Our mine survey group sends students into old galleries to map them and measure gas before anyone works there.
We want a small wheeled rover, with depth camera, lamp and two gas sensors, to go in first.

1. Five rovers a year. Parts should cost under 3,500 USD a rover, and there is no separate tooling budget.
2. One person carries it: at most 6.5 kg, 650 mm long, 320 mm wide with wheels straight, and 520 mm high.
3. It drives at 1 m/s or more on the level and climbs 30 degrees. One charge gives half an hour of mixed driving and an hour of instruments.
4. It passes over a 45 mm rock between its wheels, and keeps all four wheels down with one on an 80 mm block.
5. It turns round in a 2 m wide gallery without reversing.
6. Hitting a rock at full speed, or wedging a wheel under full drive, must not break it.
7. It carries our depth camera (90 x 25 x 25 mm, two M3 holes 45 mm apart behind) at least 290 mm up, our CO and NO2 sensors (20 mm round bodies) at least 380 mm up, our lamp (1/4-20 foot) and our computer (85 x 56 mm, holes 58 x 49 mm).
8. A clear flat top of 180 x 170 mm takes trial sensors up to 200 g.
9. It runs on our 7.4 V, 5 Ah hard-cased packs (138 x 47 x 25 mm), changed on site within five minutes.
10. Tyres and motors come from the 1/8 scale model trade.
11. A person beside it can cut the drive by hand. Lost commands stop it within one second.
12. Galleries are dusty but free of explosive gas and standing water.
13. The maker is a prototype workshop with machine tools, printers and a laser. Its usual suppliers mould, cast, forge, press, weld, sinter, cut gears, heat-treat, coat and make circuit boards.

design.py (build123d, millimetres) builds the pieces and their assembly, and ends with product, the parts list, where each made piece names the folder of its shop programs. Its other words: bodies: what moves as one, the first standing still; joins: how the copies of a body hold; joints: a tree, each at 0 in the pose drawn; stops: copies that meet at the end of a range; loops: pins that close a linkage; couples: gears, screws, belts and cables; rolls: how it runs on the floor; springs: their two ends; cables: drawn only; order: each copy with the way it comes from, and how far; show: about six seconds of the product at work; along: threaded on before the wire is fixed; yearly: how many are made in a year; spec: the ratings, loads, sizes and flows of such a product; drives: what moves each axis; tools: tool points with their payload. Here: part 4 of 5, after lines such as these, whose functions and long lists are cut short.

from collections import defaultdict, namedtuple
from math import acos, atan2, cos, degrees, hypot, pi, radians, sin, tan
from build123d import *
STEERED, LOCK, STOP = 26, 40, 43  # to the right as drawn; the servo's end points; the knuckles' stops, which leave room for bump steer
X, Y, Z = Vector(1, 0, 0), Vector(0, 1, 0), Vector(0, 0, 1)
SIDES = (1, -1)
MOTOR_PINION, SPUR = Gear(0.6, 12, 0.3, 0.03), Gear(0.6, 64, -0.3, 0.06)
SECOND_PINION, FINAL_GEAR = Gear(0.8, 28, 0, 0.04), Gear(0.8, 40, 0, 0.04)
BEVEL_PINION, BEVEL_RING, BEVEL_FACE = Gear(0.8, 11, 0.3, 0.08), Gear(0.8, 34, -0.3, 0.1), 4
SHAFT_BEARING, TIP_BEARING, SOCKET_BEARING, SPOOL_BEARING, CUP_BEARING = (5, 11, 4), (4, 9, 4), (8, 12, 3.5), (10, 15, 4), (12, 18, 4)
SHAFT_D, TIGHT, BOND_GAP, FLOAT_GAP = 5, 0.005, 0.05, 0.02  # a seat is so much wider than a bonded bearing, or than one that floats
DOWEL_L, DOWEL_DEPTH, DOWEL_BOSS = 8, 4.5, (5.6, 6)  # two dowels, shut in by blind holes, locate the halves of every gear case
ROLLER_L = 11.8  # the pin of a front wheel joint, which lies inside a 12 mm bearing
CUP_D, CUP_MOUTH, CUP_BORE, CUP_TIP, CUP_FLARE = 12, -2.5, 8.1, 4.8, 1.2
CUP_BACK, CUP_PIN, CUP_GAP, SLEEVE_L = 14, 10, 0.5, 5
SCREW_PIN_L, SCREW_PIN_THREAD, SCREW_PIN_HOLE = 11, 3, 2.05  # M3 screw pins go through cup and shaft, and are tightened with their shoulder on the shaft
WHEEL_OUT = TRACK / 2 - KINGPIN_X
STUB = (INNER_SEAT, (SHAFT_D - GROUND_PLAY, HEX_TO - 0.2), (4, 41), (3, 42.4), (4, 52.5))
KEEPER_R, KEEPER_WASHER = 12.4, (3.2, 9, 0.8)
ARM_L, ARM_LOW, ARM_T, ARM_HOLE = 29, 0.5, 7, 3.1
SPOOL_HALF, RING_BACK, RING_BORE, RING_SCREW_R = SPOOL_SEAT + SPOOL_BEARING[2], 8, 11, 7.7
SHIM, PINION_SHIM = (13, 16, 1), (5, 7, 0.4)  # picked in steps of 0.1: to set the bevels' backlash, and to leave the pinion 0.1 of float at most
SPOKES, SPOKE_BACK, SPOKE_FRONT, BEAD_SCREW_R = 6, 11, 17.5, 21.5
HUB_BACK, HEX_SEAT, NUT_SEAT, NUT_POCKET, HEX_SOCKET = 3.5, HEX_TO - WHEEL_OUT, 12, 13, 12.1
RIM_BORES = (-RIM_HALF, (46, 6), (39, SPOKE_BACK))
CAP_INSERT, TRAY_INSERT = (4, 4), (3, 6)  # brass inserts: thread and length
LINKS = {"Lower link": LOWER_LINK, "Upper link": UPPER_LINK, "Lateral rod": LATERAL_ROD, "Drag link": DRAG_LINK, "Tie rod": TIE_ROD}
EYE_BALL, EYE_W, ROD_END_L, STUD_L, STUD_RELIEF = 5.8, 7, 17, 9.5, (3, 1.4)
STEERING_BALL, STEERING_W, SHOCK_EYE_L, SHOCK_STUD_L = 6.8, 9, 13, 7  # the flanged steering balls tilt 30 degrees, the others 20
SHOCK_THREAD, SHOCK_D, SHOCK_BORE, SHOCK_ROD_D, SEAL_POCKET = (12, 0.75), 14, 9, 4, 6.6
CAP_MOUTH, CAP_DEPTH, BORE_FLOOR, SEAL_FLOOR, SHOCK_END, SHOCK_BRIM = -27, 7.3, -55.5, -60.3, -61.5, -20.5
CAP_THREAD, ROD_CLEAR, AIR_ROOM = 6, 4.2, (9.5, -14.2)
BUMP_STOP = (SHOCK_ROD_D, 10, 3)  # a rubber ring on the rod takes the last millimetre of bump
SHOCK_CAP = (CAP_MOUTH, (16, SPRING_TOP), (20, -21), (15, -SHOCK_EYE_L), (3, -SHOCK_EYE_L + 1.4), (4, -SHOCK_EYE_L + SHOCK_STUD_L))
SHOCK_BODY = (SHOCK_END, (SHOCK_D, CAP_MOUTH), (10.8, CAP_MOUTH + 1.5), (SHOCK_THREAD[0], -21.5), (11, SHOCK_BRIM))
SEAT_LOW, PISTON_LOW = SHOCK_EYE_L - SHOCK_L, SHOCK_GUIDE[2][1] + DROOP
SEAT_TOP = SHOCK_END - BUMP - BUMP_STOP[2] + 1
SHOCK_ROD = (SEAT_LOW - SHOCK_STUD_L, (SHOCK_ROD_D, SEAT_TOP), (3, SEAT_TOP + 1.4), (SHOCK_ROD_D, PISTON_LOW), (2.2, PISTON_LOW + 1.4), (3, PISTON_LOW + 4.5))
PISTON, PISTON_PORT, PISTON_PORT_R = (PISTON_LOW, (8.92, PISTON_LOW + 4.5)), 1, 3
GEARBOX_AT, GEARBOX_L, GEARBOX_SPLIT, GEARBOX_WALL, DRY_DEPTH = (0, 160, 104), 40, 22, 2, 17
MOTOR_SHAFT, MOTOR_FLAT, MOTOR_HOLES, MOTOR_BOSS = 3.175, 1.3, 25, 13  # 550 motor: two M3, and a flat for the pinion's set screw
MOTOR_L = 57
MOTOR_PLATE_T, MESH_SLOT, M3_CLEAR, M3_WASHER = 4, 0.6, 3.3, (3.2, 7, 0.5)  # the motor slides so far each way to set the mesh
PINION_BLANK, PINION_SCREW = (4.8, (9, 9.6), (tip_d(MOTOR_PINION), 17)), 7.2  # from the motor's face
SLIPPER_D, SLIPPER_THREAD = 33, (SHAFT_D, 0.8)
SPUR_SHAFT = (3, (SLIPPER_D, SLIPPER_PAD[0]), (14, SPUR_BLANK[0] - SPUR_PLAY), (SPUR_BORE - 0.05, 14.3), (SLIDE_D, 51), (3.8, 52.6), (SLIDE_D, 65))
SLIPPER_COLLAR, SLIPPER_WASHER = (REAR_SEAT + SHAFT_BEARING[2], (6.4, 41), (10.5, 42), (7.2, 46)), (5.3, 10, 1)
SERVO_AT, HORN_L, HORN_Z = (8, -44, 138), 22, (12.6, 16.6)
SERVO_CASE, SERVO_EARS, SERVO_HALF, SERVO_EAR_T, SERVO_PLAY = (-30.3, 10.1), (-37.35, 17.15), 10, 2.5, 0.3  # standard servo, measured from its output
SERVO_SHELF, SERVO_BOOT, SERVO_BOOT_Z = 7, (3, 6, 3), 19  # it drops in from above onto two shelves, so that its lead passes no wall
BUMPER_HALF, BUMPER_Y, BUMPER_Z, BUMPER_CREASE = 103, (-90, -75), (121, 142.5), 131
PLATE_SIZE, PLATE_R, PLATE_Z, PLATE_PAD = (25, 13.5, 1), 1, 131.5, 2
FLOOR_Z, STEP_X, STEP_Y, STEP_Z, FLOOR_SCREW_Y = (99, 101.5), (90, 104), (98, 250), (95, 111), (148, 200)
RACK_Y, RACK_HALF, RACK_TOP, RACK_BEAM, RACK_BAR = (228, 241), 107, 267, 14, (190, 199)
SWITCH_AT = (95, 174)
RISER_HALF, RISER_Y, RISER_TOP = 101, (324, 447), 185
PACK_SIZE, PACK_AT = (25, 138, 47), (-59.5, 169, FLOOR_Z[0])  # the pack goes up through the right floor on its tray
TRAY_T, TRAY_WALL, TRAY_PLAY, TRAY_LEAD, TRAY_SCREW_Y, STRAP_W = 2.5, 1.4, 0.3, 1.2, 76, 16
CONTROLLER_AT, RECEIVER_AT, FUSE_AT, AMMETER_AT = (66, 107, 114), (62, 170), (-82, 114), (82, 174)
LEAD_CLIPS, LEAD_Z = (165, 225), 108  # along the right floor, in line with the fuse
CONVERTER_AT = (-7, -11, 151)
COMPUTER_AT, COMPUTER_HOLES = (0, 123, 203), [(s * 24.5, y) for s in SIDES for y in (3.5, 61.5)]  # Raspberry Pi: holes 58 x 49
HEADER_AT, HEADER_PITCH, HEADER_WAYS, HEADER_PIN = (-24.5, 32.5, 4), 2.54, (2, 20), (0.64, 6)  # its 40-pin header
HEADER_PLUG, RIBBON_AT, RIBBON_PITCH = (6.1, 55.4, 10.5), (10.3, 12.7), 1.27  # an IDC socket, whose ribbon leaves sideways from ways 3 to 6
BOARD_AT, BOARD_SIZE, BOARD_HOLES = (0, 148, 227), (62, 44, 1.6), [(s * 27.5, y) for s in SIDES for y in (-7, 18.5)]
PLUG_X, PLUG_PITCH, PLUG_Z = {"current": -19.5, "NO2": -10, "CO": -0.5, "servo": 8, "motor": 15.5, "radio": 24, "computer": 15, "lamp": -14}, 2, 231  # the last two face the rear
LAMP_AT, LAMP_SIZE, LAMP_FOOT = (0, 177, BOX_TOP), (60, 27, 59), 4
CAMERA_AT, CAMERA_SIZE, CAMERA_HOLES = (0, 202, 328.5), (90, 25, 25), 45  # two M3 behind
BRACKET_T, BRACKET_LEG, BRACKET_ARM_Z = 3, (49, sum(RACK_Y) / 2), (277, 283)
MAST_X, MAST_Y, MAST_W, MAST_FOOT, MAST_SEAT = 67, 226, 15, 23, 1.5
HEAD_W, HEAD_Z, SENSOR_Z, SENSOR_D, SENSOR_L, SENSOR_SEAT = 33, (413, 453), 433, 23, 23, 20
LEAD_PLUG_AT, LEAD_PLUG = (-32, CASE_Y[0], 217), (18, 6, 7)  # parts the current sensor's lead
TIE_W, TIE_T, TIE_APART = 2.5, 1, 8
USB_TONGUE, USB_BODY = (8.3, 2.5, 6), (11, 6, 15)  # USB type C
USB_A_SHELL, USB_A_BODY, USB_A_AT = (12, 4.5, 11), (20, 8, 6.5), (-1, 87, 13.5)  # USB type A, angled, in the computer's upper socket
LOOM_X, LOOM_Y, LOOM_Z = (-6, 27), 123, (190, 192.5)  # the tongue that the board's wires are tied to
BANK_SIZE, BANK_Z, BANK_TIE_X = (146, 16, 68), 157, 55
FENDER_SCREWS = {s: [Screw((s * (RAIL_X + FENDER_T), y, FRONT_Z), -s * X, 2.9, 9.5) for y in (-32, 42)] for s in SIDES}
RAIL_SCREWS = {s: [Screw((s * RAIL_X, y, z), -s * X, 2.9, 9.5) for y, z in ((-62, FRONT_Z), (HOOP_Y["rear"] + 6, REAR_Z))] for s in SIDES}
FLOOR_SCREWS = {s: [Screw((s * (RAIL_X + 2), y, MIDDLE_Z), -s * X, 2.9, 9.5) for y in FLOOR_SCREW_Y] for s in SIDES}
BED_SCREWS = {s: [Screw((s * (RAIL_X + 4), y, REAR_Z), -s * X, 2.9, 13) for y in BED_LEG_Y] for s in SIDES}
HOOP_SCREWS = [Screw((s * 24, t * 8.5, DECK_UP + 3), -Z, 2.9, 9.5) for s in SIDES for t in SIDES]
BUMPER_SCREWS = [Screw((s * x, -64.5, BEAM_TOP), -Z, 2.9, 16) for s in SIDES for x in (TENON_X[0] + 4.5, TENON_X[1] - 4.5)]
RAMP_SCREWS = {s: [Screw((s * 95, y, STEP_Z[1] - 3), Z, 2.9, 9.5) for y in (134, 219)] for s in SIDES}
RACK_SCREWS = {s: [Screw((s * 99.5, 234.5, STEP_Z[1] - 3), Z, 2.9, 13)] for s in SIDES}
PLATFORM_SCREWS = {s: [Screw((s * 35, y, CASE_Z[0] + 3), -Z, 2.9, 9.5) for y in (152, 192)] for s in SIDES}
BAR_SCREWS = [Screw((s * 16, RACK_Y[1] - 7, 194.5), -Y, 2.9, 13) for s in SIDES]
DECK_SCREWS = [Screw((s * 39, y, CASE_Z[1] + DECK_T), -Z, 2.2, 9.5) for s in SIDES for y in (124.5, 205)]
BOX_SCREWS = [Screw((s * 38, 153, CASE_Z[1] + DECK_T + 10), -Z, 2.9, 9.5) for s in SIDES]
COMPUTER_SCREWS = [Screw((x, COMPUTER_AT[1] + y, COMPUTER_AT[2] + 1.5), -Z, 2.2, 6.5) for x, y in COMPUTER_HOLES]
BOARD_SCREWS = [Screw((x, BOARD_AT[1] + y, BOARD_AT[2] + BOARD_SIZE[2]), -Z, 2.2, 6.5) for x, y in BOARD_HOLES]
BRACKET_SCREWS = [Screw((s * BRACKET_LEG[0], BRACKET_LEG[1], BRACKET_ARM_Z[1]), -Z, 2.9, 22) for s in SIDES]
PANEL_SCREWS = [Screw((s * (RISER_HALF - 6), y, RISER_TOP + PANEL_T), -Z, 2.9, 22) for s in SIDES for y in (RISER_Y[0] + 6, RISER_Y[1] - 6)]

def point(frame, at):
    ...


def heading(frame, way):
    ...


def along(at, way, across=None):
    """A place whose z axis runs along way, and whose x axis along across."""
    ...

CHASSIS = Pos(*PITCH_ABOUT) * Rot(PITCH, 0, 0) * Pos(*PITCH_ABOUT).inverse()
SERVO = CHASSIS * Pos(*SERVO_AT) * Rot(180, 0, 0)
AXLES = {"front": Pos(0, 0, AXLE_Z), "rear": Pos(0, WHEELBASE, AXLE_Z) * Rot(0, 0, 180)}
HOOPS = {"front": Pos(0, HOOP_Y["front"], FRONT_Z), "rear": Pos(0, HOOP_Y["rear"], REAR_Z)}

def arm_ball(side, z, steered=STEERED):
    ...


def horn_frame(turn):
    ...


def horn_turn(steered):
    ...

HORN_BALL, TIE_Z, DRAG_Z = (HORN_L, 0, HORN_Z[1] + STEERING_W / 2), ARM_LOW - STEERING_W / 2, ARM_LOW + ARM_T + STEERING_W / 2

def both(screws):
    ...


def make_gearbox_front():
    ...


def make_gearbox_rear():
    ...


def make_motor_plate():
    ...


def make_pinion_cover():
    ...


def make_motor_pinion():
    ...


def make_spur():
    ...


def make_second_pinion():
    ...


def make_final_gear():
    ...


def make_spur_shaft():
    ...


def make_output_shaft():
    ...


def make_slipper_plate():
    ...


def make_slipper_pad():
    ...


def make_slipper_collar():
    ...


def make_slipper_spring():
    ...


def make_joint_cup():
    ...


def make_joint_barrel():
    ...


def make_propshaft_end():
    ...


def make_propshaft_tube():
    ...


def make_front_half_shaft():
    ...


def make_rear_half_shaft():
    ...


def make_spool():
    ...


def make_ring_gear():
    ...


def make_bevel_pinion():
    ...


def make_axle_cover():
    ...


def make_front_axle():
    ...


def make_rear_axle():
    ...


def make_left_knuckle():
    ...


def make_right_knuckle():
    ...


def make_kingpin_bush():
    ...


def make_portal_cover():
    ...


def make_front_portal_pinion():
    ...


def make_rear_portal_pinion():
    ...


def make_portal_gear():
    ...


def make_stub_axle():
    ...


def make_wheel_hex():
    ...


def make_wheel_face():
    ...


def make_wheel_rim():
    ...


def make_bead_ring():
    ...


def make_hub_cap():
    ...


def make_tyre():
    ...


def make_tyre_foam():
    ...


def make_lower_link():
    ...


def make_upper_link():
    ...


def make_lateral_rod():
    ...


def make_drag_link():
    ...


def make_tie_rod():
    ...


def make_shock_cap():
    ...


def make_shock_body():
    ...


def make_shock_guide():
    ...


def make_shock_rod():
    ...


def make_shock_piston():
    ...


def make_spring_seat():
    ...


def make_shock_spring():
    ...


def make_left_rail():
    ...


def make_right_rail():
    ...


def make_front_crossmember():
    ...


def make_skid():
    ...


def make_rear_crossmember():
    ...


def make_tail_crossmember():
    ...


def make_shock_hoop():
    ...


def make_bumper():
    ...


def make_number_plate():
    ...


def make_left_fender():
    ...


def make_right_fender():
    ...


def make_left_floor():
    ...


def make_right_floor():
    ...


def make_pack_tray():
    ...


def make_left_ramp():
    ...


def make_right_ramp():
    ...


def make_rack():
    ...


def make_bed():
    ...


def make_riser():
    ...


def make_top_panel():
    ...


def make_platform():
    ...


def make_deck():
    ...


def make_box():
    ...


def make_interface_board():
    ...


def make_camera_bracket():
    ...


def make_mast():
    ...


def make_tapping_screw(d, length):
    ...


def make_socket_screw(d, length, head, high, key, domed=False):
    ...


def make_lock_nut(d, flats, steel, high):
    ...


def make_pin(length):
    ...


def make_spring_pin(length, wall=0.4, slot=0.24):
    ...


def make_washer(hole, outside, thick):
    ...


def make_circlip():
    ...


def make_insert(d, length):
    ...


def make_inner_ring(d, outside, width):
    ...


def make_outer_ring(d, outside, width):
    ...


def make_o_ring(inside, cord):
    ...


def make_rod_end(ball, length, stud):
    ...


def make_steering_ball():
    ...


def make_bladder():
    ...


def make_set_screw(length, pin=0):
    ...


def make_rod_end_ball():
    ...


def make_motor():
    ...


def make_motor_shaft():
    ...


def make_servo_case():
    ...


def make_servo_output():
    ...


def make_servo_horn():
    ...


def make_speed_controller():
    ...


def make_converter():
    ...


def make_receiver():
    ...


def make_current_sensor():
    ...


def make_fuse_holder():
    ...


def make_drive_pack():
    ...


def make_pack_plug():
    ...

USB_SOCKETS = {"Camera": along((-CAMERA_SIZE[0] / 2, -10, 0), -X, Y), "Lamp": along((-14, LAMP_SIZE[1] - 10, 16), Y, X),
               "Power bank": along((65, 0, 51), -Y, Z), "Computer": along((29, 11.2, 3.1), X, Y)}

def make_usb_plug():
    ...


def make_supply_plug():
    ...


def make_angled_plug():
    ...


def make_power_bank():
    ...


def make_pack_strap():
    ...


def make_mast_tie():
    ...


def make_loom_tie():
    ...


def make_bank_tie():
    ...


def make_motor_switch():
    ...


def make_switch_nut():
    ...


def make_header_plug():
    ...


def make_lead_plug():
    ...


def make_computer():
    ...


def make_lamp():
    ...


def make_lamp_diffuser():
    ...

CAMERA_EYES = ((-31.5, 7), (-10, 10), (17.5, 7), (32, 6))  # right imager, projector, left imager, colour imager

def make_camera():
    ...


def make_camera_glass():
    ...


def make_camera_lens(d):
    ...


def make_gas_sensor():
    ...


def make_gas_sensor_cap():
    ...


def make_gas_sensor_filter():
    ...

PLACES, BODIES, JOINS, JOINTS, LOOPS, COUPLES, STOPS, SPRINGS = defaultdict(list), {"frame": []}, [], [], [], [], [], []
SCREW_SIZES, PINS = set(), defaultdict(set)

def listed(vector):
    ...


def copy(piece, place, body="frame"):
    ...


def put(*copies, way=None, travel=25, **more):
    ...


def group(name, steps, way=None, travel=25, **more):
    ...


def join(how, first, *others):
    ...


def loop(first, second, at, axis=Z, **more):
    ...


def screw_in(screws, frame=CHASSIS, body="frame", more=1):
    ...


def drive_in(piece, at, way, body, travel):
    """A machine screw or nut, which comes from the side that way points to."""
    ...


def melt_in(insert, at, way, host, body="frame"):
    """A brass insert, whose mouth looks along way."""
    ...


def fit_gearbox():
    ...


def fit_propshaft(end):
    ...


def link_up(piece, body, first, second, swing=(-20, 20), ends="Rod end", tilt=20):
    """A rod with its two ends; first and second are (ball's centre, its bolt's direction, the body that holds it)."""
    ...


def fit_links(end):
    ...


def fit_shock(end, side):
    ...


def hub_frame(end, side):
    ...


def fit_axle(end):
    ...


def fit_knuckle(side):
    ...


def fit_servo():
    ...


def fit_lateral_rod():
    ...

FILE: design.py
def fit_steering():
    down, horn = heading(SERVO, Z), point(horn_frame(horn_turn(STEERED)), HORN_BALL)
    steps = group("drag link", link_up("Drag link", "drag link", (horn, down, "horn"), (arm_ball(-1, DRAG_Z), Z, "right knuckle"), (-100, 30), "Steering end", 30), path=[[-10, 0, 0], [0, -25, 0]])
    steps += drive_in("Screw M3x14", horn + down * STEERING_W / 2, down, "horn", 15)
    ends = [(arm_ball(s, TIE_Z), -Z, f"{NAMED[s]} knuckle") for s in (-1, 1)]
    steps += group("tie rod", link_up("Tie rod", "tie rod", *ends, (-STEERED - STOP, STOP - STEERED), "Steering end", 30), -Z, 20)
    steps += drive_in("Keeper washer", arm_ball(1, ARM_LOW + ARM_T), Z, "left knuckle", 5)
    for s, piece, top in ((1, "Screw M3x22", ARM_LOW + ARM_T + KEEPER_WASHER[2]), (-1, "Screw M3x30", DRAG_Z + STEERING_W / 2)):
        steps += drive_in(piece, arm_ball(s, top), Z, f"{NAMED[s]} knuckle", 31) + drive_in("Lock nut M3", arm_ball(s, TIE_Z - STEERING_W / 2), -Z, f"{NAMED[s]} knuckle", 10)
    loop("drag link", "right knuckle", arm_ball(-1, DRAG_Z), type="ball")
    loop("tie rod", "left knuckle", arm_ball(1, TIE_Z), type="ball")
    return steps


def fit_wheel(end, side):
    body, frame = f"{end} {NAMED[side]} wheel", hub_frame(end, side) * Pos(0, 0, WHEEL_OUT)
    out = heading(frame, Z)
    tyre, foam, ring, rim, face, cap = (copy(piece, frame, body) for piece in ("Tyre", "Tyre foam", "Bead ring", "Wheel rim", "Wheel face", "Hub cap"))
    steps = put(tyre, foam) + put(ring, way=out, travel=45) + put(rim, way=-out, travel=40) + put(face, way=out)
    for k in range(SPOKES):
        steps += drive_in("Screw M2x10", point(frame * Rot(0, 0, 360 / SPOKES * k), (BEAD_SCREW_R, 0, SPOKE_FRONT)), out, body, 16)
    steps = group(body, steps, out, 52) + drive_in("Lock nut M4", point(frame, (0, 0, NUT_SEAT)), out, body, 15)
    return steps + group(body + " cap", put(cap) + melt_in(CAP_INSERT, point(frame, (0, 0, SPOKE_FRONT)), -out, cap, body), out, 12)


def on_chassis(piece, way, travel=25, at=(0, 0, 0)):
    return put(copy(piece, CHASSIS * Pos(*at)), way=heading(CHASSIS, way), travel=travel)


def fit_frame():
    steps = put(copy("Left rail", CHASSIS))
    for piece in ("Skid", "Front crossmember", "Rear crossmember", "Tail crossmember"):
        steps += on_chassis(piece, -X)
    steps += on_chassis("Right rail", -X) + screw_in(both(RAIL_SCREWS))
    for place in HOOPS.values():
        steps += on_chassis("Shock hoop", Z, at=place.position) + screw_in(HOOP_SCREWS, CHASSIS * place)
    return steps


def fit_fenders():
    return [step for s in SIDES for step in on_chassis(f"{NAMED[s].title()} fender", s * X) + screw_in(FENDER_SCREWS[s])]


def taped(piece, at, onto, way=Z):
    join("glue", f"{piece}-1", onto)  # double-sided foam tape
    return on_chassis(piece, way, at=at)


def tied(piece, place, *around):
    tie = copy(piece, CHASSIS * place)
    join("tie", tie, *around)  # closed by its ratchet, or by hook and loop
    return [{"put": [tie], "in_place": "tied"}]


def plugged(piece, kind="USB plug"):
    place = PLACES[piece][0] * USB_SOCKETS[piece]
    plug = copy(kind, place)
    join("press", plug, f"{piece}-1")  # held by the socket's springs
    return put(plug, way=heading(place, Z), travel=USB_TONGUE[2] + 0.5)


def fit_pack():
    """The pack is changed from below: pull its plug, and undo the tray's two screws."""
    place, down = CHASSIS * Pos(*PACK_AT), heading(CHASSIS, -Z)
    steps = [step for s in SIDES for step in melt_in(TRAY_INSERT, point(place, (0, s * TRAY_SCREW_Y, 0)), down, "Right floor-1")]
    loaded = put(copy("Pack tray", place)) + on_chassis("Drive pack", Z, at=PACK_AT) + tied("Pack strap", Pos(*PACK_AT), "Drive pack-1", "Pack tray-1")
    steps += group("pack", loaded, down, 60)
    for s in SIDES:
        steps += drive_in("Screw M3x8", point(place, (0, s * TRAY_SCREW_Y, -TRAY_T)), down, "frame", 10)
    steps += on_chassis("Pack plug", Z, 10, PACK_AT)
    join("press", "Pack plug-1", "Drive pack-1")  # held by its sprung contacts
    return steps

def fit_bodywork():
    steps = on_chassis("Bumper", -Y) + screw_in(BUMPER_SCREWS)
    steps += put(copy("Number plate", CHASSIS * along((0, BUMPER_Y[0] - PLATE_PAD, PLATE_Z), -Y, X)), way=-Y)
    join("glue", "Number plate-1", "Bumper-1")
    for s in SIDES:
        steps += on_chassis(f"{NAMED[s].title()} floor", -Z) + screw_in(FLOOR_SCREWS[s])
    steps += taped("Servo converter", CONVERTER_AT, "Front crossmember-1") + taped("Speed controller", CONTROLLER_AT, "Left floor-1")
    steps += taped("Receiver", (*RECEIVER_AT, FLOOR_Z[1]), "Left floor-1") + taped("Fuse holder", (*FUSE_AT, FLOOR_Z[1]), "Right floor-1")
    steps += taped("Current sensor", (*AMMETER_AT, FLOOR_Z[1]), "Left floor-1")
    for s in SIDES:
        steps += on_chassis(f"{NAMED[s].title()} ramp", Z, 160) + screw_in(RAMP_SCREWS[s])
    steps += on_chassis("Rack", Z) + screw_in(both(RACK_SCREWS))
    switch = CHASSIS * along((SWITCH_AT[0], RACK_Y[0], SWITCH_AT[1]), -Y, X)
    steps += put(copy("Motor switch", switch), way=heading(switch, Z), travel=35)
    steps += put(copy("Switch nut", switch * Pos(0, 0, RACK_Y[0] - RACK_Y[1] - 2.5)), way=-heading(switch, Z), travel=20)
    steps += on_chassis("Platform", Z) + screw_in(both(PLATFORM_SCREWS) + BAR_SCREWS)
    steps += on_chassis("Bed", Z, 70) + screw_in(both(BED_SCREWS)) + on_chassis("Riser", Z) + on_chassis("Top panel", Z, at=(0, 0, RISER_TOP)) + screw_in(PANEL_SCREWS)
    steps += on_chassis("Power bank", Z, 120, (0, RACK_Y[1] + 0.3, BANK_Z)) + plugged("Power bank")
    for s in SIDES:
        steps += tied("Bank tie", Pos(s * BANK_TIE_X, 0, 0), "Power bank-1", "Rack-1")
    return steps


def fit_payload():
    up, ahead = heading(CHASSIS, Z), heading(CHASSIS, -Y)
    steps = on_chassis("Computer", Z, at=COMPUTER_AT) + screw_in(COMPUTER_SCREWS) + plugged("Computer", "Supply plug")
    steps += on_chassis("Angled plug", Y, USB_A_SHELL[2] + 0.3, COMPUTER_AT) + on_chassis("Header plug", Z, at=COMPUTER_AT) + on_chassis("Deck", Z) + screw_in(DECK_SCREWS)
    for plug in ("Angled plug-1", "Header plug-1"):
        join("press", plug, "Computer-1")  # held by the contacts' springs
    steps += taped("Lead plug", LEAD_PLUG_AT, "Platform-1", -Y)
    steps += on_chassis("Interface board", Z, at=BOARD_AT) + screw_in(BOARD_SCREWS)
    lamp = CHASSIS * Pos(*LAMP_AT)
    lit = put(copy("Box", CHASSIS)) + put(copy("Lamp", lamp), copy("Lamp diffuser", lamp), way=up) + drive_in("Lamp screw", point(lamp, (0, 0, -2.5)), -up, "frame", 25)
    join("glue", "Lamp diffuser-1", "Lamp-1")  # as sold
    steps += group("box and lamp", lit, up, 25) + screw_in(BOX_SCREWS) + plugged("Lamp") + tied("Loom tie", Pos(0, LOOM_Y, 0), "Platform-1")
    camera = CHASSIS * Pos(*CAMERA_AT)
    eyes = [copy(f"Camera lens {d}", camera * along((x, 1.5 - CAMERA_SIZE[1], 0), -Y)) for x, d in CAMERA_EYES]
    head = put(copy("Camera bracket", CHASSIS)) + put(copy("Camera", camera), copy("Camera glass", camera), *eyes, way=ahead)
    for s in SIDES:
        head += drive_in("Screw M3x6", point(camera, (s * CAMERA_HOLES / 2, BRACKET_T, 0)), -ahead, "frame", 8)
    steps += group("camera", head, up, 60) + screw_in(BRACKET_SCREWS) + plugged("Camera")
    for s in SIDES:
        mast, eye = copy("Mast", CHASSIS * Pos(s * MAST_X, MAST_Y, 0)), CHASSIS * along((s * MAST_X, MAST_Y, SENSOR_Z), -Y, X)
        sensor = [copy(f"{GASES[s]} sensor{part}", eye) for part in ("", " cap", " filter")]
        join("glue", sensor[0], mast)  # silicone, which is cut to change the cell
        steps += group(f"{NAMED[s]} mast", put(mast) + put(*sensor, way=ahead), up, 20)
        for t in SIDES:
            steps += tied("Mast tie", Pos(s * MAST_X + t * TIE_APART / 2, 0, 0), mast, "Rack-1")
    return steps


NAMED, GASES = {1: "left", -1: "right"}, {1: "CO", -1: "NO2"}
AT_REST = {f"{end} {name} shock": 0 for end in AXLES for name in NAMED.values()}  # the springs keep the ride height
ORDER = fit_frame() + fit_gearbox() + fit_servo() + fit_fenders()
for end in AXLES:
    ORDER += fit_propshaft(end) + fit_links(end) + fit_axle(end) + fit_shock(end, 1) + fit_shock(end, -1)
ORDER += fit_lateral_rod() + fit_knuckle(1) + fit_knuckle(-1) + fit_steering() + fit_bodywork() + fit_payload()
ORDER += [step for end in AXLES for side in SIDES for step in fit_wheel(end, side)] + fit_pack()

# Rails: drive pack 7.4 V 5 Ah -> 15 A fuse -> latching motor switch (the stop: it cuts motor and servo) -> speed controller 60 A -> motor, on 2.5 mm2.
# The motor keeps up 10 A: it takes 8.3 A at its rated torque, 7.6 A on a 30 degree climb, and 14 A when the slipper lets go (10.7 A with worn, glazed pads).
# The fuse is for shorts; against overload a current sensor in the motor's lead reports to the board, which brakes and tells the computer after 2 s over 9 A
# (the slipper is then 5 K warmer), and for a minute allows only the other direction. The computer also stops the drive when the camera shows no headway for 2 s.
# At stop, the switch's second contact shorts the motor, on 1.5 mm2: the rover stands on 9 degrees, and creeps down 30 degrees at 0.08 m/s.
# The switch also feeds the converter, on 1.5 mm2, which the fuse covers: 6.6 V 5 A -> steering servo (2.6 A stalled); the converter passes the servo's pulse through.
# Power bank 5 V 5 A -> computer with its fan (2.5 A) -> USB -> depth camera (0.7 A); computer's header -> keyed IDC plug -> 5 V and I2C on an AWG 26 ribbon -> interface board (1 A).
# The ribbon runs uncrossed from ways 3 to 6 to pins 1 to 4 of the board's socket: SDA green, 5 V red, SCL white, ground black. The lamp's red lead is on pin 1 of its socket.
# Interface board: pulses to servo and speed controller, inputs from receiver, current sensor and both gas sensors, switched 5 V to the lamp (0.8 A).
# Every 5 V lead leaves it through a resettable fuse: 1.1 A for the lamp, 0.2 A for the gas sensors, 0.2 A for receiver and current sensor.
# All grounds meet on the board; its watchdog sets neutral after 0.5 s without commands. There are no brakes or wheel encoders.
def cable(d, finish, *points):
    return {"d": d, "finish": finish, "through": [["frame", listed(point(CHASSIS, p[:3])), *([listed(heading(CHASSIS, p[3]))] if len(p) > 3 else [])] for p in points]}


def loom(d, finishes, step, *points):
    """Wires that run side by side, each a step from the last."""
    return [cable(d, finish, *[(*(Vector(p[:3]) + Vector(step) * k), *p[3:]) for p in points]) for k, finish in enumerate(finishes)]


def from_board(plug, wires):
    """Where the first of a plug's wires leaves the board's front edge."""
    return (PLUG_X[plug] - (wires - 1) * PLUG_PITCH / 2, BOARD_AT[1] - BOARD_SIZE[1] / 2, PLUG_Z, -Y)


RED, DARK, PALE, ACROSS = "red rubber", "black rubber", "#e8c8a8 rubber", (PLUG_PITCH, 0, 0)
TERMINAL_Y, BOOT = GEARBOX_AT[1] - MOTOR_PLATE_T - MOTOR_L - 6, Vector(SERVO_AT) + (SERVO_CASE[1] + SERVO_BOOT[0], 0, SERVO_BOOT_Z)
RIBBON, LEAD = Vector(COMPUTER_AT) + (HEADER_AT[0], *RIBBON_AT), Vector(LEAD_PLUG_AT) - Y * LEAD_PLUG[1] / 2
BOARD_BACK, GROOVE_Y = BOARD_AT[1] + BOARD_SIZE[1] / 2, MAST_Y + MAST_W - 2.8
CABLES = [
    # pack to fuse, fuse to switch, switch to controller, pack's minus to controller, controller to motor, one lead through the current sensor
    cable(3.2, RED, (-55.5, 107.5, 140, Z), (-55.5, 107.5, 155, Z), (-68, 105, 167, -X), (-81, 104, 154, -Z), (-82, 105, 121.5, -Z)),
    cable(3.2, RED, (-80, 114, 121.5, Z), (-78, 127, 134, Y), (-80, 144, 121), (-82, 162, LEAD_Z, Y), (-82, 228, LEAD_Z, Y), (-78, 243, 118), (-60, 252, 127, X), (60, 252, 127, X), (84, 251, 137), (92, 250, 167.5, Z)),
    cable(3.2, RED, (98, 250, 167.5, -Z), (96, 248, 148), (86, 236, 132), (76, 212, 127), (73, 170, 126), (72, 123, 126, -Y)),
    cable(3.2, DARK, (-55.5, 114.5, 140, Z), (-55.5, 114.5, 155, Z), (-41.5, 114.5, 169, X), (-27.5, 115, 155, -Z), (-25, 116, 137), (-9, 117, 125, X), (48, 118, 123, X)),
    cable(3.2, "yellow rubber", (80, 123, 119, Y), (85, 158.5, 110, Y)),
    cable(3.2, "yellow rubber", (79, 158.5, 110, -Y), (72, 139, 111), (56, 131, 116), (42, 128, 126), (31, 117, 132), (30, 96, 135), (25, 76, 141), (15, 74, 151), (11.8, 85, 154, Y), (11.8, TERMINAL_Y, 154, Y)),
    cable(3.2, "blue rubber", (48, 96, 128, -X), (28, 84, 130), (2, 70, 141), (-10, 79, 152), (-11.8, TERMINAL_Y, 154, Y)),
    # the switch's second contact across the controller's two motor terminals
    cable(2.4, "blue rubber", (88.3, 251, 176, -X), (79, 248, 169), (78, 241, 154), (73, 227, 142), (68, 190, 139), (66, 140, 141), (58, 102, 142), (45, 96, 143, -X), (39.5, 96, 137, -Z), (48, 96, 131.5, X)),
    cable(2.4, "yellow rubber", (88.3, 251, 172, -X), (82, 248, 165), (82, 240, 149), (78, 226, 136), (79, 200, 131), (80, 150, 126), (80, 123, 122.5, -Y)),
    # switch and minus to the converter, converter to servo
    cable(2.4, RED, (102, 253, 174, X), (110, 247, 169), (111, 235, 161), (104, 223, 156), (90, 223, 152), (78, 231, 151), (62, 227, 150), (42, 190, 152), (27, 110, 160), (8, 50, 160), (-3, 4, 158, -Y)),
    cable(2.4, DARK, (48, 113, 132, -X), (36, 108, 142), (24, 80, 155), (2, 45, 157), (-7, 4, 158, -Y)),
    *[cable(1.3, finish, (8, -17, 156.3 + off, X), (22, -18, 153.3 + off), (33 + off, -29, 149 + off), (32 + off, -41 - off, 152), (*(BOOT - Y * off), -X))
      for off, finish in ((-1.3, "brown rubber"), (0, RED), (1.3, "orange rubber"))],
    # board to converter (the servo's pulse), controller and receiver
    *loom(1.3, ("grey rubber", "white rubber"), ACROSS, from_board("servo", 2), (9, 112, 226), (10, 104, 208), (10, 109, 194), (9, 120, LOOM_Z[0] - 1, Y), (9, 126, LOOM_Z[0] - 1, Y), (9, 132, 182.5, -Z), (9, 126, 176, -Y), (6, 60, 170), (1, 4, 164, -Y)),
    *loom(1.3, ("#e8e8a0 rubber", "#202060 rubber"), ACROSS, from_board("motor", 2), (16, 112, 226), (16, 104, 208), (16, 109, 194), (15, 120, LOOM_Z[0] - 1, Y), (15, 126, LOOM_Z[0] - 1, Y), (22, 137, 180), (40, 144, 156), (51, 138, 137), (52, 123, 131, -Y)),
    *loom(1.3, ("yellow rubber", "yellow rubber", DARK), ACROSS, from_board("radio", 3), (24, 112, 225), (22, 104, 207), (22, 109, 194), (21, 120, LOOM_Z[0] - 1, Y), (21, 126, LOOM_Z[0] - 1, Y), (30, 141, 178), (45, 155, 150), (52, 160, 128), (52, 160, 114.5, -Z)),
    # three-core leads from the board to the current sensor and the two gas sensors
    cable(2, DARK, from_board("current", 1), (-17, 116, 230), (-14, 113.5, 223), *[(*(LEAD + X * s * LEAD_PLUG[0] / 2), -X) for s in SIDES], (-55, 115, 214), (-61, 114, 202, -Z), (-57, 113, 186), (-42, 111, 181, X),
          (-13, 110, 186), (-4, 120, LOOM_Z[0] - 1.05, Y), (-4, 127, LOOM_Z[0] - 1.05, Y), (-2.5, 137, 185.5), (4, 152, 183), (30, 182, 174), (50, 194, 143), (63, 208, 116), (77, 206, 108), (82, 189.5, 108, -Y)),
    cable(2, PALE, from_board("CO", 1), (-0.5, 112, 226), (-1, 104, 209), (1, 108, 195), (4, 120, LOOM_Z[0] - 1.05, Y), (4, 127, LOOM_Z[0] - 1.05, Y), (10, 146, 190), (32, 175, 185), (42, 212, 178), (54, 233, 175), (76, 235, 178), (82, 246, 184), (98, 247, 187),
          (109, 243, 200), (109, 242, 255), (100, 243, 270), (80, 246, 270), (MAST_X, 244, 281), (MAST_X, GROOVE_Y, 300, Z), (MAST_X, GROOVE_Y, SENSOR_Z - 3, Z)),
    cable(2, PALE, from_board("NO2", 1), (-9, 112, 226), (-6, 103, 209), (-3, 108, 195), (-1, 120, LOOM_Z[0] - 1.05, Y), (-1, 127, LOOM_Z[0] - 1.05, Y), (-12, 155, 187), (-40, 210, 178), (-54, 233, 175), (-76, 235, 178), (-83, 246, 188),
          (-82, 246, 240), (-72, 246, 268), (-MAST_X, 244, 283), (-MAST_X, GROOVE_Y, 300, Z), (-MAST_X, GROOVE_Y, SENSOR_Z - 3, Z)),
    # power bank to computer, computer to camera and board, board to lamp
    cable(3, "#9fd4d4 rubber", (65, 240.8, 208, -Y), (65, 225, 208, -Y), (71, 210, 199), (78, 211, 184), (72, 221, 179), (62, 223, 188), (53, 224, 203), (40, 222, 207), (31.8, 209, 206.1, -Y), (32.5, 180, 206.1, -Y),
          (32.5, 148, 206.1, -Y), (32.5, 135, 206.1, -Y)),
    cable(4, DARK, (-45.5, 192, CAMERA_AT[2], -X), (-60, 192, CAMERA_AT[2], -X), (-72, 190, 323), (-79, 189, 308), (-82, 188, 286), (-77, 192, 252), (-63, 205, 230), (-46, 214, 218), (-24, 213.3, 216.5, X), (-2, 213.3, 216.5, X)),
    *[cable(1.2, finish, (*(RIBBON + Y * off), X), (13, RIBBON.Y + off, RIBBON.Z, X), (23 - off, RIBBON.Y + 10, RIBBON.Z, Y), (23 - off, 174, RIBBON.Z, Y), (23 - off, 179, 222, Z), (22.5 - off, 179, 226),
            (PLUG_X["computer"] + (1.5 - k) * PLUG_PITCH, BOARD_BACK, PLUG_Z, -Y)) for k, finish in enumerate(("green rubber", RED, "white rubber", DARK)) for off in [k * RIBBON_PITCH]],
    *loom(1.3, (DARK, RED), ACROSS, (PLUG_X["lamp"] - 1, BOARD_BACK, PLUG_Z, Y), (-15, 205, PLUG_Z, Y), (-15, 221, 246, Z), (-15, 218, 258), (-15, 209, 262, -Y), (-15, 194.5, 262, -Y)),
]


def copies(name, piece):
    return [place * piece for place in PLACES[name]]


if __name__ == "__main__":
    assembly = Compound(children=[
        *copies("Left rail", make_left_rail()),  # Left rail
        *copies("Skid", make_skid()),  # Skid
        *copies("Front crossmember", make_front_crossmember()),  # Front crossmember
        *copies("Rear crossmember", make_rear_crossmember()),  # Rear crossmember
        *copies("Tail crossmember", make_tail_crossmember()),  # Tail crossmember
        *copies("Right rail", make_right_rail()),  # Right rail
        *copies("Screw 2.9x9.5", make_tapping_screw(2.9, 9.5)),  # Screw 2.9x9.5
        *copies("Shock hoop", make_shock_hoop()),  # Shock hoop
        *copies("Gearbox front", make_gearbox_front()),  # Gearbox front
        *copies("Gearbox rear", make_gearbox_rear()),  # Gearbox rear
        *copies("Motor", make_motor()),  # Motor
        *copies("Motor shaft", make_motor_shaft()),  # Motor shaft
        *copies("Motor pinion", make_motor_pinion()),  # Motor pinion
        *copies("Spur shaft", make_spur_shaft()),  # Spur shaft
        *copies("Second pinion", make_second_pinion()),  # Second pinion
        *copies("Spur", make_spur()),  # Spur
        *copies("Output shaft", make_output_shaft()),  # Output shaft
        *copies("Final gear", make_final_gear()),  # Final gear
        *copies("Screw M3x6", make_socket_screw(3, 6, 5.5, 3, 2.5)),  # Screw M3x6
        *copies("Bearing 5x11 outer", make_outer_ring(*SHAFT_BEARING)),  # Bearing 5x11 outer
        *copies("Bearing 5x11 inner", make_inner_ring(*SHAFT_BEARING)),  # Bearing 5x11 inner
        *copies("Slipper plate", make_slipper_plate()),  # Slipper plate
        *copies("Circlip", make_circlip()),  # Circlip
        *copies("Slipper pad", make_slipper_pad()),  # Slipper pad
        *copies("Slipper collar", make_slipper_collar()),  # Slipper collar
        *copies("Slipper spring", make_slipper_spring()),  # Slipper spring
        *copies("Slipper washer", make_washer(*SLIPPER_WASHER)),  # Slipper washer
        *copies("Motor plate", make_motor_plate()),  # Motor plate
        *copies("Pinion cover", make_pinion_cover()),  # Pinion cover
        *copies("Washer M3", make_washer(*M3_WASHER)),  # Washer M3
        *copies("Set screw M3x3", make_set_screw(3)),  # Set screw M3x3
        *copies("Slipper nut", make_lock_nut(5, 8, 4.7, 6.2)),  # Slipper nut
        *copies("Spring pin 2x10", make_spring_pin(10)),  # Spring pin 2x10
        *copies("Screw 2.2x9.5", make_tapping_screw(2.2, 9.5)),  # Screw 2.2x9.5
        *copies("Servo case", make_servo_case()),  # Servo case
        *copies("Servo output", make_servo_output()),  # Servo output
        *copies("Servo horn", make_servo_horn()),  # Servo horn
        *copies("Left fender", make_left_fender()),  # Left fender
        *copies("Right fender", make_right_fender()),  # Right fender
        *copies("Joint cup", make_joint_cup()),  # Joint cup
        *copies("Propshaft end", make_propshaft_end()),  # Propshaft end
        *copies("Propshaft tube", make_propshaft_tube()),  # Propshaft tube
        *copies("Joint barrel", make_joint_barrel()),  # Joint barrel
        *copies("Dowel pin 2x12", make_pin(12)),  # Dowel pin 2x12
        *copies("Dowel pin 2x8", make_pin(DOWEL_L)),  # Dowel pin 2x8
        *copies("Needle roller 2x11.8", make_pin(ROLLER_L)),  # Needle roller 2x11.8
        *copies("Screw pin", make_set_screw(SCREW_PIN_THREAD, SCREW_PIN_L)),  # Screw pin
        *copies("Joint sleeve", make_washer(0.97 * CUP_D, CUP_D + 1, SLEEVE_L)),  # Joint sleeve
        *copies("Spring pin 2x12", make_spring_pin(12)),  # Spring pin 2x12
        *copies("Lower link", make_lower_link()),  # Lower link
        *copies("Rod end", make_rod_end(EYE_BALL, ROD_END_L, STUD_L)),  # Rod end
        *copies("Rod end ball", make_rod_end_ball()),  # Rod end ball
        *copies("Screw 2.9x16", make_tapping_screw(2.9, 16)),  # Screw 2.9x16
        *copies("Upper link", make_upper_link()),  # Upper link
        *copies("Screw 2.9x22", make_tapping_screw(2.9, 22)),  # Screw 2.9x22
        *copies("Front axle", make_front_axle()),  # Front axle
        *copies("Bevel pinion", make_bevel_pinion()),  # Bevel pinion
        *copies("Spool", make_spool()),  # Spool
        *copies("Ring gear", make_ring_gear()),  # Ring gear
        *copies("Screw M2x6", make_socket_screw(2, 6, 3.8, 2, 1.5)),  # Screw M2x6
        *copies("Bearing 10x15 outer", make_outer_ring(*SPOOL_BEARING)),  # Bearing 10x15 outer
        *copies("Bearing 10x15 inner", make_inner_ring(*SPOOL_BEARING)),  # Bearing 10x15 inner
        *copies("Axle cover", make_axle_cover()),  # Axle cover
        *copies("Spool shim", make_washer(*SHIM)),  # Spool shim
        *copies("Pinion shim", make_washer(*PINION_SHIM)),  # Pinion shim
        *copies("Shock body", make_shock_body()),  # Shock body
        *copies("Shock guide", make_shock_guide()),  # Shock guide
        *copies("Shock cap", make_shock_cap()),  # Shock cap
        *copies("Shock rod", make_shock_rod()),  # Shock rod
        *copies("Shock piston", make_shock_piston()),  # Shock piston
        *copies("Spring seat", make_spring_seat()),  # Spring seat
        *copies("Shock spring", make_shock_spring()),  # Shock spring
        *copies("Shock seal", make_o_ring(SHOCK_ROD_D, 1.5)),  # Shock seal
        *copies("Shock bladder", make_bladder()),  # Shock bladder
        *copies("Bump stop", make_washer(*BUMP_STOP)),  # Bump stop
        *copies("Shock eye", make_rod_end(EYE_BALL, SHOCK_EYE_L, SHOCK_STUD_L)),  # Shock eye
        *copies("Shock eye ball", make_rod_end_ball()),  # Shock eye ball
        *copies("Screw 2.9x19", make_tapping_screw(2.9, 19)),  # Screw 2.9x19
        *copies("Screw 2.9x30", make_tapping_screw(2.9, 30)),  # Screw 2.9x30
        *copies("Rear axle", make_rear_axle()),  # Rear axle
        *copies("Rear portal pinion", make_rear_portal_pinion()),  # Rear portal pinion
        *copies("Rear half shaft", make_rear_half_shaft()),  # Rear half shaft
        *copies("Bearing 8x12 outer", make_outer_ring(*SOCKET_BEARING)),  # Bearing 8x12 outer
        *copies("Bearing 8x12 inner", make_inner_ring(*SOCKET_BEARING)),  # Bearing 8x12 inner
        *copies("Portal cover", make_portal_cover()),  # Portal cover
        *copies("Stub axle", make_stub_axle()),  # Stub axle
        *copies("Portal gear", make_portal_gear()),  # Portal gear
        *copies("Wheel hex", make_wheel_hex()),  # Wheel hex
        *copies("Spring pin 2x8", make_spring_pin(8)),  # Spring pin 2x8
        *copies("Bearing 4x9 outer", make_outer_ring(*TIP_BEARING)),  # Bearing 4x9 outer
        *copies("Bearing 4x9 inner", make_inner_ring(*TIP_BEARING)),  # Bearing 4x9 inner
        *copies("Lateral rod", make_lateral_rod()),  # Lateral rod
        *copies("Left knuckle", make_left_knuckle()),  # Left knuckle
        *copies("Front portal pinion", make_front_portal_pinion()),  # Front portal pinion
        *copies("Front half shaft", make_front_half_shaft()),  # Front half shaft
        *copies("Bearing 12x18 outer", make_outer_ring(*CUP_BEARING)),  # Bearing 12x18 outer
        *copies("Bearing 12x18 inner", make_inner_ring(*CUP_BEARING)),  # Bearing 12x18 inner
        *copies("Keeper washer", make_washer(*KEEPER_WASHER)),  # Keeper washer
        *copies("Screw 2.9x6.5", make_tapping_screw(2.9, 6.5)),  # Screw 2.9x6.5
        *copies("Kingpin bush", make_kingpin_bush()),  # Kingpin bush
        *copies("Screw 2.9x13", make_tapping_screw(2.9, 13)),  # Screw 2.9x13
        *copies("Right knuckle", make_right_knuckle()),  # Right knuckle
        *copies("Drag link", make_drag_link()),  # Drag link
        *copies("Steering end", make_rod_end(STEERING_BALL, ROD_END_L, STUD_L)),  # Steering end
        *copies("Steering end ball", make_steering_ball()),  # Steering end ball
        *copies("Screw M3x14", make_socket_screw(3, 14, 5.7, 1.65, 2, domed=True)),  # Screw M3x14
        *copies("Tie rod", make_tie_rod()),  # Tie rod
        *copies("Screw M3x22", make_socket_screw(3, 22, 5.7, 1.65, 2, domed=True)),  # Screw M3x22
        *copies("Lock nut M3", make_lock_nut(3, 5.5, 2.4, 4)),  # Lock nut M3
        *copies("Screw M3x30", make_socket_screw(3, 30, 5.7, 1.65, 2, domed=True)),  # Screw M3x30
        *copies("Bumper", make_bumper()),  # Bumper
        *copies("Number plate", make_number_plate()),  # Number plate
        *copies("Left floor", make_left_floor()),  # Left floor
        *copies("Right floor", make_right_floor()),  # Right floor
        *copies("Servo converter", make_converter()),  # Servo converter
        *copies("Speed controller", make_speed_controller()),  # Speed controller
        *copies("Receiver", make_receiver()),  # Receiver
        *copies("Current sensor", make_current_sensor()),  # Current sensor
        *copies("Fuse holder", make_fuse_holder()),  # Fuse holder
        *copies("Left ramp", make_left_ramp()),  # Left ramp
        *copies("Right ramp", make_right_ramp()),  # Right ramp
        *copies("Rack", make_rack()),  # Rack
        *copies("Motor switch", make_motor_switch()),  # Motor switch
        *copies("Switch nut", make_switch_nut()),  # Switch nut
        *copies("Platform", make_platform()),  # Platform
        *copies("Bed", make_bed()),  # Bed
        *copies("Riser", make_riser()),  # Riser
        *copies("Top panel", make_top_panel()),  # Top panel
        *copies("Power bank", make_power_bank()),  # Power bank
        *copies("USB plug", make_usb_plug()),  # USB plug
        *copies("Bank tie", make_bank_tie()),  # Bank tie
        *copies("Computer", make_computer()),  # Computer
        *copies("Supply plug", make_supply_plug()),  # Supply plug
        *copies("Screw 2.2x6.5", make_tapping_screw(2.2, 6.5)),  # Screw 2.2x6.5
        *copies("Angled plug", make_angled_plug()),  # Angled plug
        *copies("Header plug", make_header_plug()),  # Header plug
        *copies("Lead plug", make_lead_plug()),  # Lead plug
        *copies("Deck", make_deck()),  # Deck
        *copies("Interface board", make_interface_board()),  # Interface board
        *copies("Box", make_box()),  # Box
        *copies("Lamp", make_lamp()),  # Lamp
        *copies("Lamp diffuser", make_lamp_diffuser()),  # Lamp diffuser
        *copies("Lamp screw", make_socket_screw(6.35, 9.5, 11, 3.3, 4, domed=True)),  # Lamp screw
        *copies("Loom tie", make_loom_tie()),  # Loom tie
        *copies("Camera lens 7", make_camera_lens(7)),  # Camera lens 7
        *copies("Camera lens 10", make_camera_lens(10)),  # Camera lens 10
        *copies("Camera lens 6", make_camera_lens(6)),  # Camera lens 6
        *copies("Camera bracket", make_camera_bracket()),  # Camera bracket
        *copies("Camera", make_camera()),  # Camera
        *copies("Camera glass", make_camera_glass()),  # Camera glass
        *copies("Mast", make_mast()),  # Mast
        *copies("CO sensor", make_gas_sensor()),  # CO sensor
        *copies("CO sensor cap", make_gas_sensor_cap()),  # CO sensor cap
        *copies("CO sensor filter", make_gas_sensor_filter()),  # CO sensor filter
        *copies("Mast tie", make_mast_tie()),  # Mast tie
        *copies("NO2 sensor", make_gas_sensor()),  # NO2 sensor
        *copies("NO2 sensor cap", make_gas_sensor_cap()),  # NO2 sensor cap
        *copies("NO2 sensor filter", make_gas_sensor_filter()),  # NO2 sensor filter
        *copies("Tyre", make_tyre()),  # Tyre
        *copies("Tyre foam", make_tyre_foam()),  # Tyre foam
        *copies("Bead ring", make_bead_ring()),  # Bead ring
        *copies("Wheel rim", make_wheel_rim()),  # Wheel rim
        *copies("Wheel face", make_wheel_face()),  # Wheel face
        *copies("Hub cap", make_hub_cap()),  # Hub cap
        *copies("Screw M2x10", make_socket_screw(2, 10, 3.8, 2, 1.5)),  # Screw M2x10
        *copies("Lock nut M4", make_lock_nut(4, 7, 3.2, 5)),  # Lock nut M4
        *copies("Insert M4x4", make_insert(*CAP_INSERT)),  # Insert M4x4
        *copies("Insert M3x6", make_insert(*TRAY_INSERT)),  # Insert M3x6
        *copies("Pack tray", make_pack_tray()),  # Pack tray
        *copies("Drive pack", make_drive_pack()),  # Drive pack
        *copies("Pack strap", make_pack_strap()),  # Pack strap
        *copies("Screw M3x8", make_socket_screw(3, 8, 5.7, 1.65, 2, domed=True)),  # Screw M3x8
        *copies("Pack plug", make_pack_plug()),  # Pack plug
    ])

def made(material, finish, *names, threads=None, **more):
    return {name: {"folder": name.lower().replace(" ", "_"), "material": material, "finish": finish, **({"threads": threads} if threads else {}), **more} for name in names}


def bought(sold_as, material, finish, grams, **more):
    return {"bought": sold_as, "material": material, "finish": finish, "grams": grams, **more}


def thread(male, d, pitch, start, end, x=0, y=0):
    return {"male": male, "d": d, "pitch": pitch, "from": [x, y, start], "to": [x, y, end]}


def radial_thread(outside, inside, z):
    return {"male": False, "d": 3, "pitch": 0.5, "from": [outside / 2, 0, z], "to": [inside / 2, 0, z]}


def studs(link):
    length = link[0] - 2 * ROD_END_L
    return [thread(True, 4, 0.7, -STUD_L, -STUD_RELIEF[1]), thread(True, 4, 0.7, length + STUD_RELIEF[1], length + STUD_L)]


def round_about(d, pitch, start, end, r, count, first=0):
    return [thread(False, d, pitch, start, end, r * cos(radians(first + 360 * k / count)), r * sin(radians(first + 360 * k / count))) for k in range(count)]


BLACK, BLACK_ALLOY = "black plastic", "#1e1e20 anodised aluminium"
STEEL, TOUGH_STEEL, GEAR_STEEL, ALLOY, STAINLESS = "steel C45", "alloy steel 42CrMo4", "case-hardening steel 16MnCr5", "aluminium 6061-T6", "stainless steel 303"
MOTOR, SERVO_UNIT = "brushed DC motor 550, 27 turns, self-cooled, 7.4 V, 11000 rpm, 10 A continuous, stall 42 A 0.26 N m, suppressed", "hobby servo standard 60 g, digital, 180 deg, 2 N m"
BEVELS, BALL_LINK, TYRE = "bevel gear set 11/34, module 0.8, hardened", "ball link rod end M4, 5.8 ball, bore 3", "crawler tyre 135 x 50 with foam insert"
STEERING_LINK, SHOCK_LINK = "ball link rod end M4, flanged 6.8 ball, bore 3", "ball link rod end M4, short, 5.8 ball, bore 3"
CAMERA, LAMP = "stereo depth camera 90 x 25 x 25, USB 5 V 3.5 W", "LED lamp 5 V 4 W with diffuser, 1/4-20 foot"
BEARINGS = {SHAFT_BEARING: 1.6, TIP_BEARING: 1, SOCKET_BEARING: 1, SPOOL_BEARING: 1.9, CUP_BEARING: 2.9}  # grams
TRACTION_RATIO = SPUR.teeth / MOTOR_PINION.teeth * FINAL_GEAR.teeth / SECOND_PINION.teeth

product = {
    "name": "Mine exploration rover",
    "yearly": 5,
    "pieces": {
        **made(ALLOY, BLACK_ALLOY, "Left rail", "Right rail"),
        **made("aluminium 5052-H32", "aluminium", "Motor plate"),
        **made("phenolic laminate", "brown plastic", "Slipper pad"),
        **made("PA12", BLACK, "Front crossmember", "Skid", "Rear crossmember", "Tail crossmember", "Shock hoop", "Bumper", "Left fender", "Right fender", "Left floor", "Right floor", "Pack tray", "Rack", "Bed"),
        **made("PA12", "#303234 plastic", "Left ramp", "Right ramp", "Box"),
        **made("PA12", BLACK, "Platform", "Deck", "Gearbox front", "Gearbox rear", "Pinion cover", "Propshaft tube", "Front axle", "Rear axle", "Axle cover", "Left knuckle", "Right knuckle", "Portal cover", "Bead ring"),
        **made("PA12", "#4a4844 plastic", "Hub cap"),
        **made("PA12", "grey plastic", "Riser"),
        **made("PA12", "#e8402a plastic", "Camera bracket"),
        **made("PETG", "white plastic", "Mast"),
        **made("acrylic", "white plastic", "Number plate"),
        **made("aluminium 5052-H32", "dark grey paint", "Top panel"),
        **made("FR4", "green plastic", "Interface board"),
        **made(GEAR_STEEL, "blackened steel", "Second pinion", "Final gear", "Portal gear", "Front portal pinion", "Rear portal pinion"),
        **made(TOUGH_STEEL, "blackened steel", "Joint barrel", "Propshaft end", "Front half shaft", "Rear half shaft"),
        **made(STEEL, "blackened steel", "Output shaft", "Spool", "Slipper plate"),
        **made(TOUGH_STEEL, "blackened steel", "Joint cup", threads=[radial_thread(CUP_D, SHAFT_D, CUP_PIN)]),
        **made(STEEL, "blackened steel", "Spur shaft", threads=[thread(True, *SLIPPER_THREAD, SPUR_SHAFT[-2][1], SPUR_SHAFT[-1][1])]),
        **made(TOUGH_STEEL, "blackened steel", "Stub axle", threads=[thread(True, 4, 0.7, STUB[3][1], STUB[4][1])]),
        **made("acetal (POM)", "white plastic", "Spur"),
        **made("brass C360", "brass", "Kingpin bush", "Shock guide", "Slipper collar"),
        **made(ALLOY, "aluminium", "Wheel hex"),
        **made(ALLOY, "#4a4844 anodised aluminium", "Wheel face"),
        **made(ALLOY, "#4a4844 anodised aluminium", "Wheel rim", threads=round_about(2, 0.4, RIM_BORES[1][1], SPOKE_BACK, BEAD_SCREW_R, SPOKES)),
        **{name: piece for name, link in LINKS.items() for piece in made(STAINLESS, "stainless steel", name, threads=studs(link)).values()},
        **made(ALLOY, BLACK_ALLOY, "Shock cap", threads=[thread(False, *SHOCK_THREAD, CAP_MOUTH, CAP_MOUTH + CAP_THREAD), thread(True, 4, 0.7, SHOCK_CAP[4][1], SHOCK_CAP[5][1])]),
        **made(ALLOY, "aluminium", "Shock body", threads=[thread(True, *SHOCK_THREAD, SHOCK_BODY[2][1], SHOCK_BODY[3][1])]),
        **made(STAINLESS, "stainless steel", "Shock rod", threads=[thread(True, 4, 0.7, SHOCK_ROD[0], SEAT_TOP), thread(True, 3, 0.5, SHOCK_ROD[4][1], SHOCK_ROD[5][1])]),
        **made("brass C360", "brass", "Shock piston", threads=[thread(False, 3, 0.5, PISTON[0], PISTON[1][1])]),
        **made(ALLOY, BLACK_ALLOY, "Spring seat", threads=[thread(False, 4, 0.7, SEAT_LOW, SEAT_TOP)]),
        **made("spring steel", "blackened steel", "Shock spring", "Slipper spring"),
        **{f"Screw {d}x{length}": {"bought": f"TAPPING {d}x{length}", "finish": "blackened steel"} for d, length in sorted(SCREW_SIZES)},
        **{f"Screw {size}": {"bought": f"ISO4762 {size}"} for size in ("M2x6", "M3x6")},
        "Screw M2x10": {"bought": "ISO4762 M2x10", "finish": "zinc steel"},
        **{f"Screw {size}": {"bought": f"ISO7380 {size}"} for size in ("M3x8", "M3x14", "M3x22", "M3x30")},
        **{f"Spring pin 2x{length}": bought(f"slotted spring pin ISO 8752 2 x {length}, heavy duty, 2.82 kN", "spring steel", "blackened steel", round(0.015 * length, 2)) for length in sorted(PINS["Spring pin"])},
        **{f"Dowel pin 2x{length}": bought(f"hardened dowel pin 2 m6 x {length}, steel, ISO 8734", "hardened steel, 60 HRC", "ground steel", round(0.025 * length, 2)) for length in sorted(PINS["Dowel pin"])},
        f"Needle roller 2x{ROLLER_L}": bought(f"needle roller 2 x {ROLLER_L}, DIN 5402", "hardened steel, 60 HRC", "ground steel", 0.3),
        "Screw pin": bought("screw pin M3 x 11 with 2 mm pin, hexagon socket, class 12.9", "hardened steel", "blackened steel", 0.3, threads=[thread(True, 3, 0.5, 0, -SCREW_PIN_THREAD)]),
        "Set screw M3x3": {"bought": "ISO4026 M3x3"},
        "Washer M3": {"bought": "ISO7089 M3"},
        "Spool shim": bought("shim washers 13 x 16, steel, a pack 1 thick", "steel", "steel", 0.54),
        "Pinion shim": bought("shim washers 5 x 7, steel, a pack 0.4 thick", "steel", "steel", 0.06),
        "Joint sleeve": bought("heat-shrink sleeve 19 to 9.5, cut to 5 mm", "TPE", BLACK, 0.1),
        **{f"Insert M{d}x{length}": {"bought": f"INSERT M{d}x{length}"} for d, length in (CAP_INSERT, TRAY_INSERT)},
        "Keeper washer": bought("large washer ISO 7093 M3", "steel", "zinc steel", 0.35),
        **{f"Bearing {d}x{outside} {ring}": bought(f"ball bearing {d} x {outside} x {width}, sealed", "bearing steel", "steel", round(grams * share, 2)) for (d, outside, width), grams in BEARINGS.items() for ring, share in (("inner", 0.3), ("outer", 0.7))},
        "Lock nut M3": {"bought": "ISO10511 M3"},
        "Lock nut M4": {"bought": "ISO10511 M4"},
        "Circlip": bought("shaft circlip DIN 471 10 x 1, groove 9.6 x 1.1", "spring steel", "blackened steel", 0.43, flexible=True),
        "Slipper nut": {"bought": "ISO7040 M5"},
        "Slipper washer": {"bought": "ISO7089 M5"},
        "Shock seal": {"bought": "ORING 4x1.5", "material": "rubber NBR"},
        "Shock bladder": bought("shock absorber bladder 11 mm", "rubber NBR", "black rubber", 0.1),
        "Bump stop": bought("rubber buffer ring 10 x 4 x 3", "rubber NBR", "black rubber", 0.25),
        "Lamp screw": bought("button head socket screw 1/4-20 UNC x 3/8", "stainless steel", "stainless steel", 3, threads=[thread(True, 6.35, 1.27, 0, -9.5)]),
        "Rod end": bought(BALL_LINK, "PA6", BLACK, 0.5, threads=[thread(False, 4, 0.7, -ROD_END_L, STUD_L + 0.8 - ROD_END_L)]),
        "Rod end ball": bought(BALL_LINK, "stainless steel", "stainless steel", 0.5),
        "Steering end": bought(STEERING_LINK, "PA6", BLACK, 0.6, threads=[thread(False, 4, 0.7, -ROD_END_L, STUD_L + 0.8 - ROD_END_L)]),
        "Steering end ball": bought(STEERING_LINK, "stainless steel", "stainless steel", 1.2),
        "Shock eye": bought(SHOCK_LINK, "PA6", BLACK, 0.4, threads=[thread(False, 4, 0.7, -SHOCK_EYE_L, SHOCK_STUD_L + 0.8 - SHOCK_EYE_L)]),
        "Shock eye ball": bought(SHOCK_LINK, "stainless steel", "stainless steel", 0.5),
        "Motor pinion": bought("pinion gear 12 teeth, module 0.6, bore 3.175, hardened, for an M3 set screw", "hardened steel", "blackened steel", 3.7, threads=[radial_thread(PINION_BLANK[1][0], MOTOR_SHAFT, PINION_SCREW)]),
        "Ring gear": bought(BEVELS, "steel", "steel", 12, threads=round_about(2, 0.4, -RING_BACK, -4.1, RING_SCREW_R, 3, 180 / BEVEL_RING.teeth)),
        "Bevel pinion": bought(BEVELS, "steel", "steel", 5),
        "Tyre": bought(TYRE, "rubber NR", "#4f5d65 rubber", 140),
        "Tyre foam": bought(TYRE, "foam", "dark grey foam", 13),
        "Motor": bought(MOTOR, "steel", "zinc steel", 220, threads=round_about(3, 0.5, 0, -5.5, MOTOR_HOLES / 2, 2)),
        "Motor shaft": bought(MOTOR, "steel", "steel", 1),
        "Servo case": bought(SERVO_UNIT, "PA6-GF30", BLACK, 59),
        "Servo output": bought(SERVO_UNIT, "brass", "brass", 1.2, threads=[thread(False, 3, 0.5, 15.4, 9.9)]),
        "Servo horn": bought("servo horn 25T, 22 mm, aluminium", "aluminium", BLACK_ALLOY, 2.5, threads=[thread(False, 3, 0.5, *HORN_Z, HORN_L)]),
        "Speed controller": bought("brushed motor speed controller 7.4 V 60 A, with brake and low-voltage cut-off", "aluminium", "dark grey paint", 45),
        "Servo converter": bought("DC-DC converter 7.4 V to 6.6 V 5 A, potted", "aluminium", "aluminium", 32),
        "Receiver": bought("radio receiver 2.4 GHz, 4 channels on one PPM wire, 5 V", "ABS", BLACK, 9),
        "Current sensor": bought("Hall current sensor module 30 A, 5 V, analogue output", "FR4", "blue plastic", 5),
        "Fuse holder": bought("in-line blade fuse holder with 15 A fuse", "PVC", "orange plastic", 12),
        "Motor switch": bought("latching push switch 16 mm, 1 NO + 1 NC, break before make, 12 V 30 A", "PA6", BLACK, 16, threads=[thread(True, 16, 1, 0, -18)]),
        "Switch nut": bought("panel nut M16 x 1", "PA6", BLACK, 0.4, threads=[thread(False, 16, 1, 0, 2.5)]),
        "Drive pack": bought("lithium polymer battery pack 7.4 V 5 Ah, hard case, with protection and thermistor", "ABS", "dark grey plastic", 290),
        "Pack plug": bought("keyed two-pole power plug, 60 A", "PA6", "yellow plastic", 3.5),
        "USB plug": bought("USB type C plug, moulded on its lead", "TPE", BLACK, 2),
        "Supply plug": bought("USB type C plug, angled, moulded on its lead", "TPE", BLACK, 2),
        "Angled plug": bought("USB 3 type A plug, angled, moulded on its lead", "TPE", BLACK, 4),
        "Header plug": bought("IDC ribbon socket 2 x 20, 2.54 pitch, without strain relief, 2.5 A a way, with blanking key", "PBT-GF30", "grey plastic", 4),
        "Lead plug": bought("keyed three-pole in-line connector, mated pair, 3 A", "PA6", "#c8502a plastic", 1),
        "Pack strap": bought("hook-and-loop strap 16 x 200", "fabric", "black fabric", 3, flexible=True),
        "Power bank": bought("USB power bank 37 Wh, 5 V 5 A, with protection and thermistor", "aluminium", "#7d8794 paint", 240),
        "Bank tie": bought("cable tie 3.6 x 200, nylon, 180 N", "PA6", BLACK, 0.8, flexible=True),
        "Mast tie": bought("cable tie 2.5 x 100, nylon, 80 N", "PA6", "white plastic", 0.3, flexible=True),
        "Loom tie": bought("cable tie 2.5 x 100, nylon, 80 N", "PA6", BLACK, 0.3, flexible=True),
        "Computer": bought("single-board computer 85 x 56 with heat sink and fan, 5 V 12 W", "FR4", "green paint", 72),
        "Lamp": bought(LAMP, "ABS", "#38383a plastic", 80, threads=[thread(False, 6.35, 1.27, 0, 8)]),
        "Lamp diffuser": bought(LAMP, "PC", "white plastic", 9),
        "Camera": bought(CAMERA, "aluminium", "aluminium", 68, threads=[{"male": False, "d": 3, "pitch": 0.5, "from": [s * CAMERA_HOLES / 2, 0, 0], "to": [s * CAMERA_HOLES / 2, -4, 0]} for s in SIDES]),
        "Camera glass": bought(CAMERA, "glass", BLACK, 3),
        **{f"Camera lens {d}": bought(CAMERA, "glass", "#7b8488 plastic", 0.2) for _, d in CAMERA_EYES},
